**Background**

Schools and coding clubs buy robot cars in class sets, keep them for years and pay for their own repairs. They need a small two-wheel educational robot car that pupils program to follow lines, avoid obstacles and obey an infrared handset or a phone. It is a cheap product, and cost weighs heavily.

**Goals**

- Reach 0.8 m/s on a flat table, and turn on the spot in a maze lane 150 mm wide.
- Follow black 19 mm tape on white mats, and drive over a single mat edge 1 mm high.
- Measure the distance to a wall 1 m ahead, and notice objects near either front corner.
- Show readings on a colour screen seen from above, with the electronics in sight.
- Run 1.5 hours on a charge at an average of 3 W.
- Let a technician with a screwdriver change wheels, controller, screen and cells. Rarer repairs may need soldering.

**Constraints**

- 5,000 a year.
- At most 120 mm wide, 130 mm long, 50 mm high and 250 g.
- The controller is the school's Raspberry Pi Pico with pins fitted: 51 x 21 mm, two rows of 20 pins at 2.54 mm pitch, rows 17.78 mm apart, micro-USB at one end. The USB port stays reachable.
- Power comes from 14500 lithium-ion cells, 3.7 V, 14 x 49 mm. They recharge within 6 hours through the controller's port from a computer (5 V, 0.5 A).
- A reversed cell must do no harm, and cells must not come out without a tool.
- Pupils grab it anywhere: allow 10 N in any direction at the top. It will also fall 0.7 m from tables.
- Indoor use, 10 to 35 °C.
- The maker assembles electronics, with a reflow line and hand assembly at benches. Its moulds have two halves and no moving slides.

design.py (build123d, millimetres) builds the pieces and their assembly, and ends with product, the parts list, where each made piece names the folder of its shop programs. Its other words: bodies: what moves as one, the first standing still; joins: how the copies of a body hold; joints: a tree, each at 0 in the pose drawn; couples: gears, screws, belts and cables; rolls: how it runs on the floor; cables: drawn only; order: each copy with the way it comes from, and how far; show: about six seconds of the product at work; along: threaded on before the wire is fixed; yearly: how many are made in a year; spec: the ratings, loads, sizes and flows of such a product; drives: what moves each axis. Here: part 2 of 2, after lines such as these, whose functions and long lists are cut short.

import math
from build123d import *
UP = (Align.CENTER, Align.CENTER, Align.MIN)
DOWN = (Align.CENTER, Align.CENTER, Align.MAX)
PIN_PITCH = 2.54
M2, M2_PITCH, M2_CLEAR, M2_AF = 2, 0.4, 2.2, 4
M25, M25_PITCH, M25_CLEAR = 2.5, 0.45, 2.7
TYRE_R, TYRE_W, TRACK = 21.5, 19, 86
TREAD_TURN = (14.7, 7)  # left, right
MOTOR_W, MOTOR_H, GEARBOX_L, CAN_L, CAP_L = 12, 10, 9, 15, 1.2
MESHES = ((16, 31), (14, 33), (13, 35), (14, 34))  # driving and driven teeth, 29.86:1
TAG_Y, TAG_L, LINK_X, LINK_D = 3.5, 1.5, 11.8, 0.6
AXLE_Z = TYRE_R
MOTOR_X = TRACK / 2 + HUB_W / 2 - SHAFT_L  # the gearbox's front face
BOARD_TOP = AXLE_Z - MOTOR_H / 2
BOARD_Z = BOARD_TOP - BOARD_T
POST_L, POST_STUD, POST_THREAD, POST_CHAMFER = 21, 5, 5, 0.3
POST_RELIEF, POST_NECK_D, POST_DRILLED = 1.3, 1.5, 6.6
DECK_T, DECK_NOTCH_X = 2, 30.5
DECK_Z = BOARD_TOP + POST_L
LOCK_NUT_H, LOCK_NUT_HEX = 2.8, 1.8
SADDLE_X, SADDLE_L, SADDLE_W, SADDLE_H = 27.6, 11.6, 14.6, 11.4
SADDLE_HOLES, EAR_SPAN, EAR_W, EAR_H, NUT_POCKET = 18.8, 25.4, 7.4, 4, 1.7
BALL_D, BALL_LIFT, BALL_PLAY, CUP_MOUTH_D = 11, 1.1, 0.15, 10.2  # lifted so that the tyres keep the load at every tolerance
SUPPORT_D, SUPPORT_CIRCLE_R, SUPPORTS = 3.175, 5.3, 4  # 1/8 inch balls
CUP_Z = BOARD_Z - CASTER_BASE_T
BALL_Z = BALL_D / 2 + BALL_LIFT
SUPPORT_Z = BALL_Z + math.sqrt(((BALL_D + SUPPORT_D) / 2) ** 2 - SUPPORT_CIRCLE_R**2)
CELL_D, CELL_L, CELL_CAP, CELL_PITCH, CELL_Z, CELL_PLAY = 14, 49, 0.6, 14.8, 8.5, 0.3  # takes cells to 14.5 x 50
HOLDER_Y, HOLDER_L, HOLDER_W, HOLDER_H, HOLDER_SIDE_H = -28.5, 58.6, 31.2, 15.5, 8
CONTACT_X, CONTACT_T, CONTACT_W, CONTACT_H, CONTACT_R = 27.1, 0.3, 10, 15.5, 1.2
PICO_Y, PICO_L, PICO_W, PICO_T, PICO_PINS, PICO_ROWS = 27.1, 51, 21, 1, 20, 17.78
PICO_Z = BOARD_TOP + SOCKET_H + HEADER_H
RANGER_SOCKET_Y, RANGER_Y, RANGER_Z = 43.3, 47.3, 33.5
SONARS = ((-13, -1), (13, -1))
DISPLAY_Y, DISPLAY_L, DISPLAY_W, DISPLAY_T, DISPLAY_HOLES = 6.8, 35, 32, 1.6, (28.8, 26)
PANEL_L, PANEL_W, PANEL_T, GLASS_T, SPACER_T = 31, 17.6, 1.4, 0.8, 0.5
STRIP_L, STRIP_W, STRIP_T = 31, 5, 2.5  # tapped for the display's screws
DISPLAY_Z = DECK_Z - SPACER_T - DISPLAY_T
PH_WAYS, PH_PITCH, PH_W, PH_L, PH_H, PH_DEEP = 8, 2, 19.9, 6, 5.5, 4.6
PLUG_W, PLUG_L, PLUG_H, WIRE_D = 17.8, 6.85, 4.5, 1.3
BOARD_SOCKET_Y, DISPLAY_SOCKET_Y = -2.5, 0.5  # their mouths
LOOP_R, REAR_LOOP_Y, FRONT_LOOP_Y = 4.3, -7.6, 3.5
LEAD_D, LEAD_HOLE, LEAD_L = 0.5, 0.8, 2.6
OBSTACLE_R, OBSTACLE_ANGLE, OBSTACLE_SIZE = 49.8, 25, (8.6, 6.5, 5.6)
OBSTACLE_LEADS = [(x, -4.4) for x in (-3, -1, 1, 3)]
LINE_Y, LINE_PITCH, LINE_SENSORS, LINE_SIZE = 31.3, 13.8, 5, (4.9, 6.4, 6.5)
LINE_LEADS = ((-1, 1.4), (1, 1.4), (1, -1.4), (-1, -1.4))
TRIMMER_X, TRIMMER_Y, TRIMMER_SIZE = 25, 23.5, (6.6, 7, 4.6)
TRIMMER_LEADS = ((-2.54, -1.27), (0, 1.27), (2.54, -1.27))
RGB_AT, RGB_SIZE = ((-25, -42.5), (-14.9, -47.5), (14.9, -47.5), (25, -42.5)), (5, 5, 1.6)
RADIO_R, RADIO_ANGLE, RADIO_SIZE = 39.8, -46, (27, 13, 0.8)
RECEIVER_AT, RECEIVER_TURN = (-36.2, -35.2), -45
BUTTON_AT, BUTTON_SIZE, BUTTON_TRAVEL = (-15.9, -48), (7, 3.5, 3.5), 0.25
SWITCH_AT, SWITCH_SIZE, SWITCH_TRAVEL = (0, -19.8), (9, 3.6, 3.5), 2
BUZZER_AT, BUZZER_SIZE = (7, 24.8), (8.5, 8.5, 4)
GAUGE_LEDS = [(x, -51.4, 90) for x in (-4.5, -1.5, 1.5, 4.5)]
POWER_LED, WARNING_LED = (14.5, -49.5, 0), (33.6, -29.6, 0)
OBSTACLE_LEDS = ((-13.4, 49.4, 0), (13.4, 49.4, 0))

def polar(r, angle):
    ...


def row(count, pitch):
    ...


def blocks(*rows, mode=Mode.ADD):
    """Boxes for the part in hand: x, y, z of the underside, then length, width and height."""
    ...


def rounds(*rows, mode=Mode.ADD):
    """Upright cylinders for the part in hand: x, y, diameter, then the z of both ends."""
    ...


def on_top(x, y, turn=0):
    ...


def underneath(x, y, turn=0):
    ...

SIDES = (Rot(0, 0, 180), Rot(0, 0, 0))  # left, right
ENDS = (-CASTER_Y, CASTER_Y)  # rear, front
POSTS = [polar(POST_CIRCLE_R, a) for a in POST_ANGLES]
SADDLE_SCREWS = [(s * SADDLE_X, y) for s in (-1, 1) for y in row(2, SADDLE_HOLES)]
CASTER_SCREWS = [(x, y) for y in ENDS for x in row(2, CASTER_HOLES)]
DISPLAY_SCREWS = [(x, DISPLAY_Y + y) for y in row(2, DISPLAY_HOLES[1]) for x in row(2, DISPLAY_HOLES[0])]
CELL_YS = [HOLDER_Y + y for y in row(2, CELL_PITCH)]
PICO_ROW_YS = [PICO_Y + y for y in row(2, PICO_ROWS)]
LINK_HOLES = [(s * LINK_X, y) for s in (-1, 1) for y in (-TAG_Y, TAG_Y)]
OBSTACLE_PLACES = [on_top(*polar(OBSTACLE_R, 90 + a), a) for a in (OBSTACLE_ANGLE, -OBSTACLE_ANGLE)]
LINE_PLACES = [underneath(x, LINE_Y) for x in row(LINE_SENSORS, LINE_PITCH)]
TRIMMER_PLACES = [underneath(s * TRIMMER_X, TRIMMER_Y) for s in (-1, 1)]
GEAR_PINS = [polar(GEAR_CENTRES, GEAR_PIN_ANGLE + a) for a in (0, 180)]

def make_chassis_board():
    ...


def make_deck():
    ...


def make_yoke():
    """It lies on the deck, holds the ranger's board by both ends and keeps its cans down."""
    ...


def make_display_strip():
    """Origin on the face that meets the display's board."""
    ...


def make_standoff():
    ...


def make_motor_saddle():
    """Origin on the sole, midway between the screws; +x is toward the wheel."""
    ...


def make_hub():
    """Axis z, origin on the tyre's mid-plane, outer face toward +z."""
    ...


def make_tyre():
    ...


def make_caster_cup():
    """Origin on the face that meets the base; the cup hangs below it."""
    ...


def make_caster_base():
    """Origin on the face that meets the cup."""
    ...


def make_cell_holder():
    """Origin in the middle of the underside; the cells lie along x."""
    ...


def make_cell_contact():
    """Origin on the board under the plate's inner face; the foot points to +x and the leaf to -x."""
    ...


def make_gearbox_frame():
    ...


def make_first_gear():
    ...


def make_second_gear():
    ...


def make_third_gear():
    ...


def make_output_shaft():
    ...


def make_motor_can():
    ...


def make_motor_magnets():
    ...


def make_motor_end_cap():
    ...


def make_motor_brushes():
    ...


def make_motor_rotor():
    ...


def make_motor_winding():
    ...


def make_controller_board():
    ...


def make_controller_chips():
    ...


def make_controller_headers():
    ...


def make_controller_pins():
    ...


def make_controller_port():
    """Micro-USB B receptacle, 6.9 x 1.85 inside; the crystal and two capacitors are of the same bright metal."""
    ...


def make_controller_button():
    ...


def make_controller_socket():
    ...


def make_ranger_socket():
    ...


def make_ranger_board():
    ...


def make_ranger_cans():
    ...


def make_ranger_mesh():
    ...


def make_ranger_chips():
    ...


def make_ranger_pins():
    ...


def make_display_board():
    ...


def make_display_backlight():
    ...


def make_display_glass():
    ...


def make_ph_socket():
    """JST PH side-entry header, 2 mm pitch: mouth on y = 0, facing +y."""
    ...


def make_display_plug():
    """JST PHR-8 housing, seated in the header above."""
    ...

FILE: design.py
# ---------------------------------------------------------------- parts on the chassis board: seat on z = 0


def make_obstacle_sensor():
    length, depth, height = OBSTACLE_SIZE
    with BuildPart() as sensor:
        Box(length, depth, height, align=UP)
        chamfer(sensor.edges().filter_by(Axis.X).group_by(Axis.Z)[-1].sort_by(Axis.Y)[0], 1)
        with Locations(Plane.XZ.offset(-depth / 2)), Locations((-2, height / 2), (2, height / 2)):
            Cylinder(1.6, 3.2, mode=Mode.SUBTRACT)
        with Locations((-2, depth / 2 - 1.8, height / 2), (2, depth / 2 - 1.8, height / 2)):
            Sphere(1.3)  # lenses
        for x, y in OBSTACLE_LEADS:
            blocks((x, y + 0.75, height / 2 - LEAD_D, LEAD_D, 2, LEAD_D), (x, y, -LEAD_L, LEAD_D, LEAD_D, LEAD_L + height / 2))
    return sensor.part


def make_line_sensor():
    with BuildPart() as sensor:
        Box(*LINE_SIZE, align=UP)
        with Locations((0, 0, LINE_SIZE[2])), GridLocations(0, 3, 1, 2):
            Hole(1.3, 1.4)
        with Locations((0, 0, LINE_SIZE[2] - 1.5)), GridLocations(0, 3, 1, 2):
            Sphere(1.1)
        with Locations(*LINE_LEADS):
            Box(LEAD_D, LEAD_D, LEAD_L, align=DOWN)
    return sensor.part


def make_trimmer():
    top = TRIMMER_SIZE[2]
    with BuildPart() as trimmer:
        Box(*TRIMMER_SIZE, align=UP)
        rounds((0, 0, 3.2, top, top + 0.3))
        blocks((0, 0, top - 0.6, 2.6, 0.6, 1), (0, 0, top - 0.6, 0.6, 2.6, 1), mode=Mode.SUBTRACT)
        with Locations(*TRIMMER_LEADS):
            Cylinder(LEAD_D / 2, LEAD_L, align=DOWN)
    return trimmer.part


def make_rgb_led():
    with BuildPart() as led:
        Box(*RGB_SIZE, align=UP)
        with Locations((0, 0, RGB_SIZE[2])):
            Hole(2, 0.3)
        with GridLocations(RGB_SIZE[0], 3.3, 2, 2):
            Box(0.4, 0.9, 0.9, align=UP)
    return led.part


def make_indicator_led():
    with BuildPart() as led:  # 0805 case
        Box(2, 1.25, 0.4, align=UP)
        with BuildSketch(Plane.XY.offset(0.4)):
            Rectangle(1.4, 1.25)
        extrude(amount=0.6, taper=6)
    return led.part


def make_radio_board():
    with BuildPart() as board:
        Box(*RADIO_SIZE, align=UP)
        with Locations((-3.2, 0)), GridLocations(1.5, RADIO_SIZE[1], 13, 2):
            Hole(0.3)
    return board.part


def make_radio_chips():
    with BuildPart() as chips:
        blocks((-1, 0, RADIO_SIZE[2], 5, 5, 0.9), (-8, 1.5, RADIO_SIZE[2], 2.5, 3.2, 0.7), (-8, -3, RADIO_SIZE[2], 3, 1.6, 1))
    return chips.part


def make_infrared_receiver():
    with BuildPart() as receiver:
        Box(4, 5, 2.7, align=UP)
        with Locations((0, 0, 2.4)):
            Sphere(1.6)
        with Locations((0, 0, 0)), GridLocations(4.6, PIN_PITCH, 2, 2):
            Box(0.6, 0.5, 1.3, align=UP)
        with GridLocations(5.8, PIN_PITCH, 2, 2):
            Box(1.2, 0.5, 0.3, align=UP)
    return receiver.part


def make_button_body():
    length, depth, height = BUTTON_SIZE
    with BuildPart() as body:
        Box(length - 0.8, depth, height, align=UP)
        blocks((0, -depth / 2 + 0.6, 0, length, 1.2, height))  # front bracket
        blocks(*[(x, -0.4, 0, 1, 1.2, 0.4) for x in row(2, length)])  # its solder feet
        with Locations(Plane.XZ.offset(depth / 2)), Locations((-2.5, height / 2), (2.5, height / 2)):
            Cylinder(0.5, 0.5)  # staked pegs
        blocks((0, -depth / 2, height / 2 - 0.75, 3.1, 2 + 2 * BUTTON_TRAVEL, 1.5), mode=Mode.SUBTRACT)
    return body.part


def make_button_plunger():
    _, depth, height = BUTTON_SIZE
    with BuildPart() as plunger:
        blocks((0, -depth / 2, height / 2 - 0.7, 3, 2, 1.4))
        fillet(plunger.edges().filter_by(Axis.Y), 0.2)
    return plunger.part


def make_switch_body():
    with BuildPart() as body:
        Box(*SWITCH_SIZE, align=UP)
        blocks((0, 0, SWITCH_SIZE[2] - 1, 1.5 + SWITCH_TRAVEL, 1.6, 1), mode=Mode.SUBTRACT)
    return body.part


def make_switch_lever():
    with BuildPart() as lever:
        blocks((-SWITCH_TRAVEL / 2, 0, SWITCH_SIZE[2] - 1, 1.5, 1.5, 3))
    return lever.part


def make_buzzer():
    with BuildPart() as buzzer:
        Box(*BUZZER_SIZE, align=UP)
        chamfer(buzzer.edges().filter_by(Axis.Z), 1)
        with Locations((0, 0, BUZZER_SIZE[2])):
            Hole(0.9, 1.5)
    return buzzer.part


# ---------------------------------------------------------------- cells, balls and fasteners


def make_cell():
    """14500 size; axis z, plus cap toward +z."""
    shoulder = CELL_L / 2 - CELL_CAP
    with BuildPart() as cell:
        rounds((0, 0, CELL_D, -CELL_L / 2, shoulder))
        fillet(cell.edges().filter_by(GeomType.CIRCLE), 0.9)
        with Locations((0, 0, shoulder - 2.8)):
            Torus(CELL_D / 2 + 1.7, 2, mode=Mode.SUBTRACT)  # crimp groove under the sleeve
        rounds((0, 0, 7, shoulder, CELL_L / 2))
    return cell.part


def make_ball(d):
    with BuildPart() as ball:
        Sphere(d / 2)
    return ball.part


def make_pan_screw(d, length, head_d, head_h, point=0.0):
    """Cross-recessed pan head on z = 0, shank toward -z."""
    with BuildPart() as screw:
        Cylinder(head_d / 2, head_h, align=UP)
        fillet(screw.edges().sort_by(Axis.Z)[-1], 0.55 * head_h)
        Cylinder(d / 2, length, align=DOWN)
        chamfer(screw.edges().sort_by(Axis.Z)[0], point or 0.12 * d)
        for turn in (0, 90):
            with BuildSketch(Plane.XZ.rotated((0, 0, turn))):
                Polygon((-0.55 * d, head_h), (-0.15 * d, 0.3), (0.15 * d, 0.3), (0.55 * d, head_h), align=None)
            extrude(amount=0.12 * d, both=True, mode=Mode.SUBTRACT)
    return screw.part


def make_nut(d, across, height, collar=0.0):
    with BuildPart() as nut:
        with BuildSketch():
            RegularPolygon(across / 2, 6, major_radius=False)
        extrude(amount=height)
        with BuildSketch(Plane.XZ):
            Polygon((0, 0), (across / 2, 0), (across / 2 + height / 2, height / 2), (across / 2, height), (0, height), align=None)
        revolve(axis=Axis.Z, mode=Mode.INTERSECT)
        if collar:
            rounds((0, 0, across - 0.1, height, height + collar))
            fillet(nut.edges().sort_by(Axis.Z)[-1], 0.5)
        Hole(d / 2)
    return nut.part


def make_display_spacer():
    with BuildPart() as spacer:
        Cylinder(3, SPACER_T, align=UP)
        Hole(M25_CLEAR / 2)
    return spacer.part


# ---------------------------------------------------------------- assembly

MOTORS = [side * Plane(origin=(MOTOR_X, 0, AXLE_Z), x_dir=(0, 1, 0), z_dir=(1, 0, 0)).location for side in SIDES]
WHEELS = [motor * Pos(0, 0, TRACK / 2 - MOTOR_X) for motor in MOTORS]
PICO = Pos(0, PICO_Y, PICO_Z)
RANGER = Plane(origin=(0, RANGER_Y, RANGER_Z), x_dir=(-1, 0, 0), z_dir=(0, 1, 0)).location
DISPLAY = Pos(0, DISPLAY_Y, DISPLAY_Z)
RADIO = underneath(*polar(RADIO_R, RADIO_ANGLE), RADIO_ANGLE + 180)
PH_SOCKETS = (on_top(0, BOARD_SOCKET_Y), Pos(0, DISPLAY_SOCKET_Y, DISPLAY_Z) * Rot(180, 0, 0))

if __name__ == "__main__":
    standoff, saddle, hub, tyre, contact = make_standoff(), make_motor_saddle(), make_hub(), make_tyre(), make_cell_contact()
    cup, base, main_ball, support_ball = make_caster_cup(), make_caster_base(), make_ball(BALL_D), make_ball(SUPPORT_D)
    frame, can, magnets, end_cap, brushes = make_gearbox_frame(), make_motor_can(), make_motor_magnets(), make_motor_end_cap(), make_motor_brushes()
    rotor, winding, shaft = make_motor_rotor(), make_motor_winding(), make_output_shaft()
    first_gear, second_gear, third_gear = make_first_gear(), make_second_gear(), make_third_gear()
    socket, mesh, ph_socket, plug, cell = make_controller_socket(), make_ranger_mesh(), make_ph_socket(), make_display_plug(), make_cell()
    obstacle_sensor, line_sensor, trimmer, rgb_led, led = make_obstacle_sensor(), make_line_sensor(), make_trimmer(), make_rgb_led(), make_indicator_led()
    deck_screw, yoke_screw, saddle_screw = make_pan_screw(M2, 6, 4, 1.6), make_pan_screw(M2, 8, 4, 1.6), make_pan_screw(M2, 10, 4, 1.6)
    display_screw, caster_screw = make_pan_screw(M25, 8, 5, 2.1), make_pan_screw(M2, 8, 3.8, 1.6, 0.7)
    display_strip, lock_nut = make_display_strip(), make_nut(M2, M2_AF, LOCK_NUT_HEX, LOCK_NUT_H - LOCK_NUT_HEX)
    spacer = make_display_spacer()
    assembly = Compound(children=[
        Pos(0, 0, BOARD_Z) * make_chassis_board(),  # Chassis board-1
        Pos(0, 0, DECK_Z) * make_deck(),  # Deck-1
        *[on_top(*p, 30) * standoff for p in POSTS],  # Standoff
        *[underneath(*p) * lock_nut for p in POSTS],  # Lock nut
        Pos(0, 0, DECK_Z + DECK_T) * make_yoke(),  # Yoke-1
        *[Pos(*p, DECK_Z + DECK_T) * deck_screw for p in POSTS[:2]],  # Deck screw
        *[Pos(*p, DECK_Z + 2 * DECK_T) * yoke_screw for p in POSTS[2:]],  # Yoke screw
        *[side * on_top(SADDLE_X, 0) * saddle for side in SIDES],  # Motor saddle
        *[underneath(*p) * saddle_screw for p in SADDLE_SCREWS],  # Saddle screw
        *[Pos(*p, BOARD_TOP + EAR_H - NUT_POCKET) * lock_nut for p in SADDLE_SCREWS],  # Saddle nut
        *[m * frame for m in MOTORS],  # Gearbox frame
        *[m * can for m in MOTORS],  # Motor can
        *[m * magnets for m in MOTORS],  # Motor magnets
        *[m * end_cap for m in MOTORS],  # Motor end cap
        *[m * brushes for m in MOTORS],  # Motor brushes
        *[m * rotor for m in MOTORS],  # Motor rotor
        *[m * winding for m in MOTORS],  # Motor winding
        *[m * Pos(*GEAR_PINS[0]) * first_gear for m in MOTORS],  # First gear
        *[m * second_gear for m in MOTORS],  # Second gear
        *[m * Pos(*GEAR_PINS[1]) * third_gear for m in MOTORS],  # Third gear
        *[m * shaft for m in MOTORS],  # Output shaft
        *[w * hub for w in WHEELS],  # Hub
        *[w * Rot(0, 0, turn - 9) * tyre for w, turn in zip(WHEELS, TREAD_TURN)],  # Tyre
        *[Pos(0, y, CUP_Z) * cup for y in ENDS],  # Caster cup
        *[Pos(0, y, CUP_Z) * base for y in ENDS],  # Caster base
        *[Pos(0, y, BALL_Z) * main_ball for y in ENDS],  # Caster ball
        *[Pos(0, y, SUPPORT_Z) * Pos(*polar(SUPPORT_CIRCLE_R, 45 + k * 360 / SUPPORTS)) * support_ball for y in ENDS for k in range(SUPPORTS)],  # Support ball
        *[on_top(*p) * caster_screw for p in CASTER_SCREWS],  # Caster screw
        on_top(0, HOLDER_Y) * make_cell_holder(),  # Cell holder-1
        *[on_top(s * CONTACT_X, y, 90 - 90 * s) * contact for y in CELL_YS for s in (-1, 1)],  # Cell contact
        *[Pos(0, y, BOARD_TOP + CELL_Z) * Rot(0, -90, 0) * cell for y in CELL_YS],  # Cell
        *[on_top(0, y) * socket for y in PICO_ROW_YS],  # Controller socket
        PICO * make_controller_board(),  # Controller board-1
        PICO * make_controller_chips(),  # Controller chips-1
        PICO * make_controller_headers(),  # Controller headers-1
        PICO * make_controller_pins(),  # Controller pins-1
        PICO * make_controller_port(),  # Controller port-1
        PICO * make_controller_button(),  # Controller button-1
        on_top(0, RANGER_SOCKET_Y) * make_ranger_socket(),  # Ranger socket-1
        RANGER * make_ranger_board(),  # Ranger board-1
        RANGER * make_ranger_cans(),  # Ranger cans-1
        *[RANGER * Pos(*p) * mesh for p in SONARS],  # Ranger mesh
        RANGER * make_ranger_chips(),  # Ranger chips-1
        RANGER * make_ranger_pins(),  # Ranger pins-1
        DISPLAY * make_display_board(),  # Display board-1
        DISPLAY * make_display_backlight(),  # Display backlight-1
        DISPLAY * make_display_glass(),  # Display glass-1
        PH_SOCKETS[1] * ph_socket,  # Display header-1
        PH_SOCKETS[0] * ph_socket,  # Display socket-1
        *[place * plug for place in PH_SOCKETS],  # Display plug
        *[Pos(*p, DECK_Z + DECK_T) * display_screw for p in DISPLAY_SCREWS],  # Display screw
        *[Pos(*p, DECK_Z - SPACER_T) * spacer for p in DISPLAY_SCREWS],  # Display spacer
        *[DISPLAY * Pos(s * DISPLAY_HOLES[0] / 2, 0, 0) * display_strip for s in (-1, 1)],  # Display strip
        *[place * obstacle_sensor for place in OBSTACLE_PLACES],  # Obstacle sensor
        *[place * line_sensor for place in LINE_PLACES],  # Line sensor
        *[place * trimmer for place in TRIMMER_PLACES],  # Trimmer
        *[underneath(*p) * rgb_led for p in RGB_AT],  # RGB LED
        *[on_top(*p) * led for p in (*GAUGE_LEDS, POWER_LED, WARNING_LED, *OBSTACLE_LEDS)],  # Indicator LED
        RADIO * make_radio_board(),  # Bluetooth board-1
        RADIO * make_radio_chips(),  # Bluetooth chips-1
        on_top(*RECEIVER_AT, RECEIVER_TURN) * make_infrared_receiver(),  # Infrared receiver-1
        on_top(*BUTTON_AT) * make_button_body(),  # Button body-1
        on_top(*BUTTON_AT) * make_button_plunger(),  # Button plunger-1
        underneath(*SWITCH_AT) * make_switch_body(),  # Power switch body-1
        underneath(*SWITCH_AT) * make_switch_lever(),  # Power switch lever-1
        on_top(*BUZZER_AT) * make_buzzer(),  # Buzzer-1
    ])

# ---------------------------------------------------------------- product

BOARD = "Chassis board-1"
GEARMOTOR = "micro metal gear motor N20 with 29.86:1 spur gearbox, 6 V, 600 rpm, 0.67 A stalled"  # ordered with the output shaft's tail of hardened dowel-pin steel
CONTROLLER = "Raspberry Pi Pico controller module with pin headers, 5 V"
SONAR = "HC-SR04 ultrasonic ranger module, 40 kHz, 5 V 15 mA"
SCREEN = "1.14 inch IPS LCD module, 240 x 135, SPI, 3.3 V"
BLUETOOTH = "JDY-32 Bluetooth serial module, 3.3 V"
BUTTON = "side-push tactile switch 3 x 6, surface mount, 12 V 50 mA"
SWITCH = "slide switch DPDT 9 x 3.6, 2 mm travel, surface mount, 6 V 0.3 A"
WHITE, BLACK = "#f2f2f0 plastic", "#1b1b1d plastic"


def bought(name, material, finish, grams, **more):
    return {"bought": name, "material": material, "finish": finish, "grams": grams, **more}


def copies(piece, count):
    return [f"{piece}-{k + 1}" for k in range(count)]


def thread(male, z0, z1, y=0, d=M2, pitch=M2_PITCH):
    return {"male": male, "d": d, "pitch": pitch, "from": [0, y, z0], "to": [0, y, z1]}


LOCK_NUT = bought("M2 nylon-insert lock nut, 4 across flats, 2.8 high", "steel", "zinc steel", 0.2, threads=[thread(False, 0, LOCK_NUT_H)])
pieces = {
    "Chassis board": {"folder": "chassis_board", "material": "FR4", "finish": "#123f8c plastic"},
    "Deck": {"folder": "deck", "material": "PC", "finish": "clear"},
    "Yoke": {"folder": "yoke", "material": "PC", "finish": "clear"},
    "Standoff": {"folder": "standoff", "material": "brass C360", "finish": "brass", "threads": [thread(True, -POST_RELIEF, -POST_STUD), thread(False, POST_L, POST_L - POST_THREAD)]},
    "Motor saddle": {"folder": "motor_saddle", "material": "ABS", "finish": WHITE},
    "Hub": {"folder": "hub", "material": "ABS", "finish": WHITE},
    "Tyre": {"folder": "tyre", "material": "rubber NR", "finish": "black rubber"},
    "Caster cup": {"folder": "caster_cup", "material": "acetal (POM)", "finish": WHITE},
    "Caster base": {"folder": "caster_base", "material": "acetal (POM)", "finish": WHITE},
    "Cell holder": {"folder": "cell_holder", "material": "PPS-GF40", "finish": BLACK},  # it goes through the reflow oven
    "Cell contact": {"folder": "cell_contact", "material": "stainless spring steel 301", "finish": "tin", "flexible": True},
    "Lock nut": LOCK_NUT,
    "Deck screw": {"bought": "ISO7045 M2x6", "material": "steel", "finish": "nickel"},
    "Yoke screw": {"bought": "ISO7045 M2x8", "material": "steel", "finish": "nickel"},
    "Saddle screw": {"bought": "ISO7045 M2x10", "material": "steel", "finish": "nickel"},
    "Saddle nut": LOCK_NUT,
    "Caster screw": {"bought": "TAPPING 2x8", "material": "steel", "finish": "nickel"},
    "Display screw": {"bought": "ISO7045 M2.5x8", "material": "steel", "finish": "nickel"},
    "Display strip": {"folder": "display_strip", "material": "aluminium", "finish": "aluminium", "threads": [thread(False, 0, -STRIP_T, y, M25, M25_PITCH) for y in row(2, DISPLAY_HOLES[1])]},
    "Display spacer": {"bought": "NYLON M2.5", "material": "PA6", "finish": WHITE},
    "Caster ball": {"bought": "BALL 11", "material": "steel", "finish": "nickel"},
    "Support ball": {"bought": "BALL 3.175", "material": "steel", "finish": "chrome"},
    "Gearbox frame": bought(GEARMOTOR, "brass", "brass", 2.6),
    "Motor can": bought(GEARMOTOR, "steel", "zinc steel", 2.3),
    "Motor magnets": bought(GEARMOTOR, "ferrite", "dark grey paint", 1.1),
    "Motor end cap": bought(GEARMOTOR, "PA6", BLACK, 0.2),
    "Motor brushes": bought(GEARMOTOR, "phosphor bronze", "brass", 0.05),
    "Motor rotor": bought(GEARMOTOR, "steel", "steel", 1.2),
    "Motor winding": bought(GEARMOTOR, "copper", "copper", 0.9),
    "First gear": bought(GEARMOTOR, "steel", "steel", 0.2),
    "Second gear": bought(GEARMOTOR, "steel", "steel", 0.15),
    "Third gear": bought(GEARMOTOR, "steel", "steel", 0.2),
    "Output shaft": bought(GEARMOTOR, "steel", "steel", 0.8),
    "Cell": bought("14500 lithium-ion cell, 3.7 V 0.8 Ah", "steel", "#1a8cf0 plastic", 20),
    "Controller socket": bought("socket strip 1 x 20, 2.54 pitch, 8.5 high, 3 A", "PBT", BLACK, 0.85),
    "Controller board": bought(CONTROLLER, "FR4", "#2f8f5b paint", 2.2),
    "Controller chips": bought(CONTROLLER, "epoxy", BLACK, 0.25),
    "Controller headers": bought(CONTROLLER, "PBT", BLACK, 0.8),
    "Controller pins": bought(CONTROLLER, "brass", "nickel", 1.8),
    "Controller port": bought(CONTROLLER, "stainless steel", "nickel", 0.35),
    "Controller button": bought(CONTROLLER, "PA6", WHITE, 0.05),
    "Ranger socket": bought("socket strip 1 x 4, 2.54 pitch, 8.5 high, 3 A", "PBT", BLACK, 0.17),
    "Ranger board": bought(SONAR, "FR4", "#14457e paint", 2.3),
    "Ranger cans": bought(SONAR, "aluminium", "aluminium", 5),
    "Ranger mesh": bought(SONAR, "PET", BLACK, 0.03),
    "Ranger chips": bought(SONAR, "epoxy", BLACK, 0.5),
    "Ranger pins": bought(SONAR, "brass", "nickel", 0.4),
    "Display board": bought(SCREEN, "FR4", "#2456a6 paint", 3.4),
    "Display backlight": bought(SCREEN, "PC", WHITE, 0.9),
    "Display glass": bought(SCREEN, "glass", "#111114 paint", 1),
    "Display header": bought(SCREEN, "PA6", "#e2d8bd plastic", 0.6),
    "Display socket": bought("JST PH socket S8B-PH-SM4-TB, 8 ways, 2 A", "PA6", "#e2d8bd plastic", 0.6),
    "Display plug": bought("JST PH plug PHR-8 of the 50 mm display cable, 2 A", "PA6", WHITE, 0.5),
    "Obstacle sensor": bought("ST188 reflective infrared sensor", "PC", BLACK, 0.5),
    "Line sensor": bought("ITR20001/T reflective infrared sensor", "PC", BLACK, 0.3),
    "Trimmer": bought("3362P trimmer, 10 k", "PBT", "#1f5fd0 plastic", 0.4),
    "RGB LED": bought("WS2812B-V5 RGB LED, 5 V 0.2 W, for 3.3 V data", "PPA", WHITE, 0.1),
    "Indicator LED": bought("chip LED 0805, 2 V 5 mA", "epoxy", "#e9e6da plastic", 0.005),
    "Bluetooth board": bought(BLUETOOTH, "FR4", "#2f8fa6 paint", 0.6),
    "Bluetooth chips": bought(BLUETOOTH, "epoxy", BLACK, 0.1),
    "Infrared receiver": bought("IRM-H638T infrared receiver, 38 kHz, 3.3 V", "epoxy", BLACK, 0.1),
    "Button body": bought(BUTTON, "PA6", "#efecdc plastic", 0.15),
    "Button plunger": bought(BUTTON, "PA6", "#66666c plastic", 0.02),
    "Power switch body": bought(SWITCH, "steel", "nickel", 0.3),
    "Power switch lever": bought(SWITCH, "POM", BLACK, 0.02),
    "Buzzer": bought("magnetic buzzer 8.5 x 8.5, 5 V 80 mA", "LCP", BLACK, 0.6),
}

# Each drive, from the rotor out: body, the pieces that it carries, its axis in the motor
TRAIN = (("rotor", ("Motor rotor", "Motor winding"), (0, 0)), ("first gear", ("First gear",), GEAR_PINS[0]), ("second gear", ("Second gear",), (0, 0)),
         ("third gear", ("Third gear",), GEAR_PINS[1]), ("wheel", ("Output shaft", "Hub", "Tyre"), (0, 0)))
MOTOR_PARTS = [name for name, piece in pieces.items() if piece.get("bought") == GEARMOTOR]
HANDS = (("left", 1), ("right", 2))
bodies, joints, couples = {"chassis": [BOARD]}, [], []
for (hand, n), motor in zip(HANDS, MOTORS):
    for name, carried, at in TRAIN:
        bodies[f"{hand} {name}"] = [f"{piece}-{n}" for piece in carried]
        joints.append({"name": f"{hand} {name}", "type": "hinge", "on": "chassis", "moves": f"{hand} {name}", "at": list((motor * Pos(*at)).position), "axis": [-1, 0, 0]})
    for fast, slow, (pinion, wheel) in list(zip(TRAIN, TRAIN[1:], MESHES))[::-1]:
        couples.append({"follows": f"{hand} {fast[0]}", "drive": f"{hand} {slow[0]}", "ratio": -wheel / pinion, "between": [f"{fast[1][0]}-{n}", f"{slow[1][0]}-{n}"], "unit": True})
for end, n, y in zip(("rear", "front"), (1, 2), ENDS):
    bodies[f"{end} ball"] = [f"Caster ball-{n}"]
    joints.append({"name": f"{end} ball", "type": "hinge", "on": "chassis", "moves": f"{end} ball", "at": [0, y, BALL_Z], "axis": [-1, 0, 0]})
bodies["switch lever"], bodies["button"] = ["Power switch lever-1"], ["Button plunger-1"]
joints += [
    {"name": "power switch", "type": "slide", "on": "chassis", "moves": "switch lever", "at": [*SWITCH_AT, BOARD_Z - SWITCH_SIZE[2]], "axis": [-1, 0, 0], "range": [0, SWITCH_TRAVEL],
     "holds_by": ["Power switch body-1", "Power switch lever-1"]},  # by the detent inside it; off at 0
    {"name": "button", "type": "slide", "on": "chassis", "moves": "button", "at": [*BUTTON_AT, BOARD_TOP + BUTTON_SIZE[2] / 2], "axis": [0, 1, 0], "range": [0, BUTTON_TRAVEL],
     "holds_by": "hand"},  # the dome spring inside the switch brings it back
]

SOLDERED_ON_TOP = [*copies("Controller socket", 2), "Ranger socket-1", "Display socket-1", *copies("Obstacle sensor", 2), *copies("Indicator LED", 8), "Infrared receiver-1", "Buzzer-1"]
SOLDERED_BELOW = [*copies("Line sensor", LINE_SENSORS), *copies("Trimmer", 2), *copies("RGB LED", 4)]


def unit(name):
    return [f"{piece}-1" for piece, entry in pieces.items() if entry.get("bought") == name]


def put(names, way, travel=15):
    return {"put": names, "from": way, "travel": travel}

def display_wire(x):
    """One core of the display cable: out of the display's plug, round two loops and into the chassis' plug."""
    high, low, out = DISPLAY_Z - PH_H / 2, BOARD_TOP + PH_H / 2, PLUG_L - PH_DEEP - 2
    way = [(DISPLAY_SOCKET_Y - out, high, -1, 0), (REAR_LOOP_Y, high, -1, 0), (REAR_LOOP_Y - LOOP_R, high - LOOP_R, 0, -1), (REAR_LOOP_Y, high - 2 * LOOP_R, 1, 0),
           (FRONT_LOOP_Y, low + 2 * LOOP_R, 1, 0), (FRONT_LOOP_Y + LOOP_R, low + LOOP_R, 0, -1), (FRONT_LOOP_Y, low, -1, 0), (BOARD_SOCKET_Y + out, low, -1, 0)]
    return {"d": WIRE_D, "finish": "white plastic", "through": [["chassis", [x, y, z], [0, dy, dz]] for y, z, dy, dz in way]}


def motor_link(x, y):
    s, tag = math.copysign(1, x), MOTOR_X - GEARBOX_L - CAN_L - TAG_L
    way = [([s * tag, y, AXLE_Z], [-s, 0, 0]), ([x, y, AXLE_Z - tag + LINK_X], [0, 0, -1]), ([x, y, BOARD_Z], [0, 0, -1])]
    return {"d": LINK_D, "finish": "nickel", "through": [["chassis", *p] for p in way]}


ABOVE, BELOW = [0, 0, 1], [0, 0, -1]
product = {
    "name": "Two-wheel educational robot car",
    "yearly": 5000,
    "pieces": pieces,
    "bodies": bodies,
    "joints": joints,
    "couples": couples,
    "joins": [
        *[[name, BOARD, "solder"] for name in (*SOLDERED_ON_TOP, *SOLDERED_BELOW, *copies("Cell contact", 4), "Bluetooth board-1", "Button body-1", "Power switch body-1")],
        *[[f"Controller {part}-1", "Controller board-1", "solder"] for part in ("chips", "port", "button")],
        *[[name, "Cell holder-1", "press"] for name in copies("Cell contact", 4)],  # barbs and crush ribs
        *[[name, f"Cell-{k // 2 + 1}", "clamp"] for k, name in enumerate(copies("Cell contact", 4))],  # each cell is pinched between two leaves
        # pins and plugs are held by the friction of their spring contacts, and pull out by hand
        *[["Controller pins-1", name, "press"] for name in copies("Controller socket", 2)],
        ["Ranger pins-1", "Ranger socket-1", "press"],
        ["Display plug-1", "Display socket-1", "press"],
        ["Display plug-2", "Display header-1", "press"],
        *[[f"Hub-{n}", f"Output shaft-{n}", "press"] for _, n in HANDS],  # the flat carries the torque
        *[[f"Tyre-{n}", f"Hub-{n}", "press"] for _, n in HANDS],  # stretched over the rim, with a lip on each side
    ],
    # At the 5 V of the motor rail: 500 rpm without load, 33 mN m stalled
    "drives": [{"joint": f"{hand} wheel", "by": [f"Motor can-{n}", f"Output shaft-{n}"], "rated": 0.008, "peak": 0.033, "speed": 3000, "brake": False} for hand, n in HANDS],
    # It stands on both tyres and one ball at a time, and rocks 1.3 degrees either way; both balls are listed as rolling
    "rolls": {"along": [0, 1, 0], "wheels": [["left wheel", "Tyre-1"], ["right wheel", "Tyre-2"], ["rear ball", "Caster ball-1"], ["front ball", "Caster ball-2"]]},
    # Rails: VBAT 3.7 V 4 A from two cells in parallel, through DW01A protection. Each bay has a 2 A resettable fuse and a MOSFET of its own,
    #   which its comparator opens on a reversed or much flatter cell; a reversed cell lights the warning LED, as low cells do;
    #   VBUS 5 V 0.5 A from the controller's USB port to the TP4056 charger: 0.4 A into the cells (0.5 C if only one is fitted), from 2 to 44 C by a thermistor;
    #   +5V 2.4 A from the IP5306 boost converter, through the MOSFET that the power switch works;
    #   VSYS, from +5V or VBUS through diodes, runs the controller, the charge gauge and the AP2112K regulator, which gives +3V3 0.6 A.
    # Motors: TB6612FNG on +5V, 1.2 A a channel against 0.56 A stalled, by two soldered links each. No brakes or encoders; the power switch cuts the drives.
    # Display: +3V3 and SPI on GP8 to GP13, by the eight-way cable. Ranger: +5V, GP14, and GP15 behind a divider, by its socket.
    # By tracks: line sensors to the TLV1543, obstacle sensors to the LM393 (GP2, GP3), buzzer GP4, infrared receiver GP5, RGB LEDs GP22, Bluetooth GP0 and GP1.
    "cables": [*[display_wire(x) for x in row(PH_WAYS, PH_PITCH)], *[motor_link(*p) for p in LINK_HOLES]],
    "order": [
        {"put": [BOARD]},
        put(SOLDERED_ON_TOP, ABOVE), put(unit(BUTTON), ABOVE),
        put(SOLDERED_BELOW, BELOW), put(unit(BLUETOOTH), BELOW), put(unit(SWITCH), BELOW),
        {"group": "holder", "steps": [{"put": ["Cell holder-1"]}, put(copies("Cell contact", 4), ABOVE, 20)]},
        put(["@holder"], ABOVE, 20),
        *[step for hand, n in HANDS for step in (  # the saddle locates the motor, and its pegs locate both on the board
            {"group": f"{hand} drive", "steps": [{"put": [f"Motor saddle-{n}"]}, put([f"{piece}-{n}" for piece in MOTOR_PARTS], BELOW)]},
            put([f"@{hand} drive"], ABOVE, 20))],
        put(copies("Saddle nut", 4), ABOVE), put(copies("Saddle screw", 4), BELOW),  # to 0.06 N m; then the motor links are soldered
        *[step for n in (1, 2) for step in (
            {"group": f"caster {n}", "steps": [{"put": [f"Caster cup-{n}"]}, put([f"Caster ball-{n}"], ABOVE),
                                               put(copies("Support ball", 2 * SUPPORTS)[(n - 1) * SUPPORTS:n * SUPPORTS], ABOVE), put([f"Caster base-{n}"], ABOVE)]},
            put([f"@caster {n}"], BELOW))],
        put(copies("Caster screw", 4), ABOVE),
        *[step for (hand, n), s in zip(HANDS, (-1, 1)) for step in (
            {"group": f"{hand} wheel", "steps": [{"put": [f"Hub-{n}"]}, put([f"Tyre-{n}"], [s, 0, 0], 25)]},
            put([f"@{hand} wheel"], [s, 0, 0], 25))],
        put(copies("Standoff", 4), ABOVE), put(copies("Lock nut", 4), BELOW),
        {"put": ["Display plug-1"], "path": [[0, PH_DEEP + 0.4, 0], [0, 0, 15]]},
        put(unit(CONTROLLER), ABOVE), put([*unit(SONAR), "Ranger mesh-2"], ABOVE), put(copies("Cell", 2), ABOVE, 20),
        {"group": "deck", "steps": [{"put": ["Deck-1"]}, put(copies("Display screw", 4), ABOVE), put(copies("Display spacer", 4), BELOW), put(unit(SCREEN), BELOW),
                                    put(copies("Display strip", 2), BELOW), put(["Display plug-2"], [0, -1, 0], 8)]},
        put(["@deck"], ABOVE, 20), put(["Yoke-1"], ABOVE), put(copies("Deck screw", 2), ABOVE), put(copies("Yoke screw", 2), ABOVE),
    ],
    "show": [
        {"move": {"power switch": SWITCH_TRAVEL, "button": BUTTON_TRAVEL}, "seconds": 0.4},
        {"move": {"button": 0}, "light": True, "seconds": 0.3},
        {"move": {"roll": 150}, "seconds": 1.5},
        {"move": {"roll": -120}, "seconds": 2.4},
        {"move": {"roll": 0}, "seconds": 1.4},
    ],
    "spec": {"size": [105, 115, 43.5], "grams": 200, "volts": 3.7, "watts": 3, "run_hours": 1.5},
}
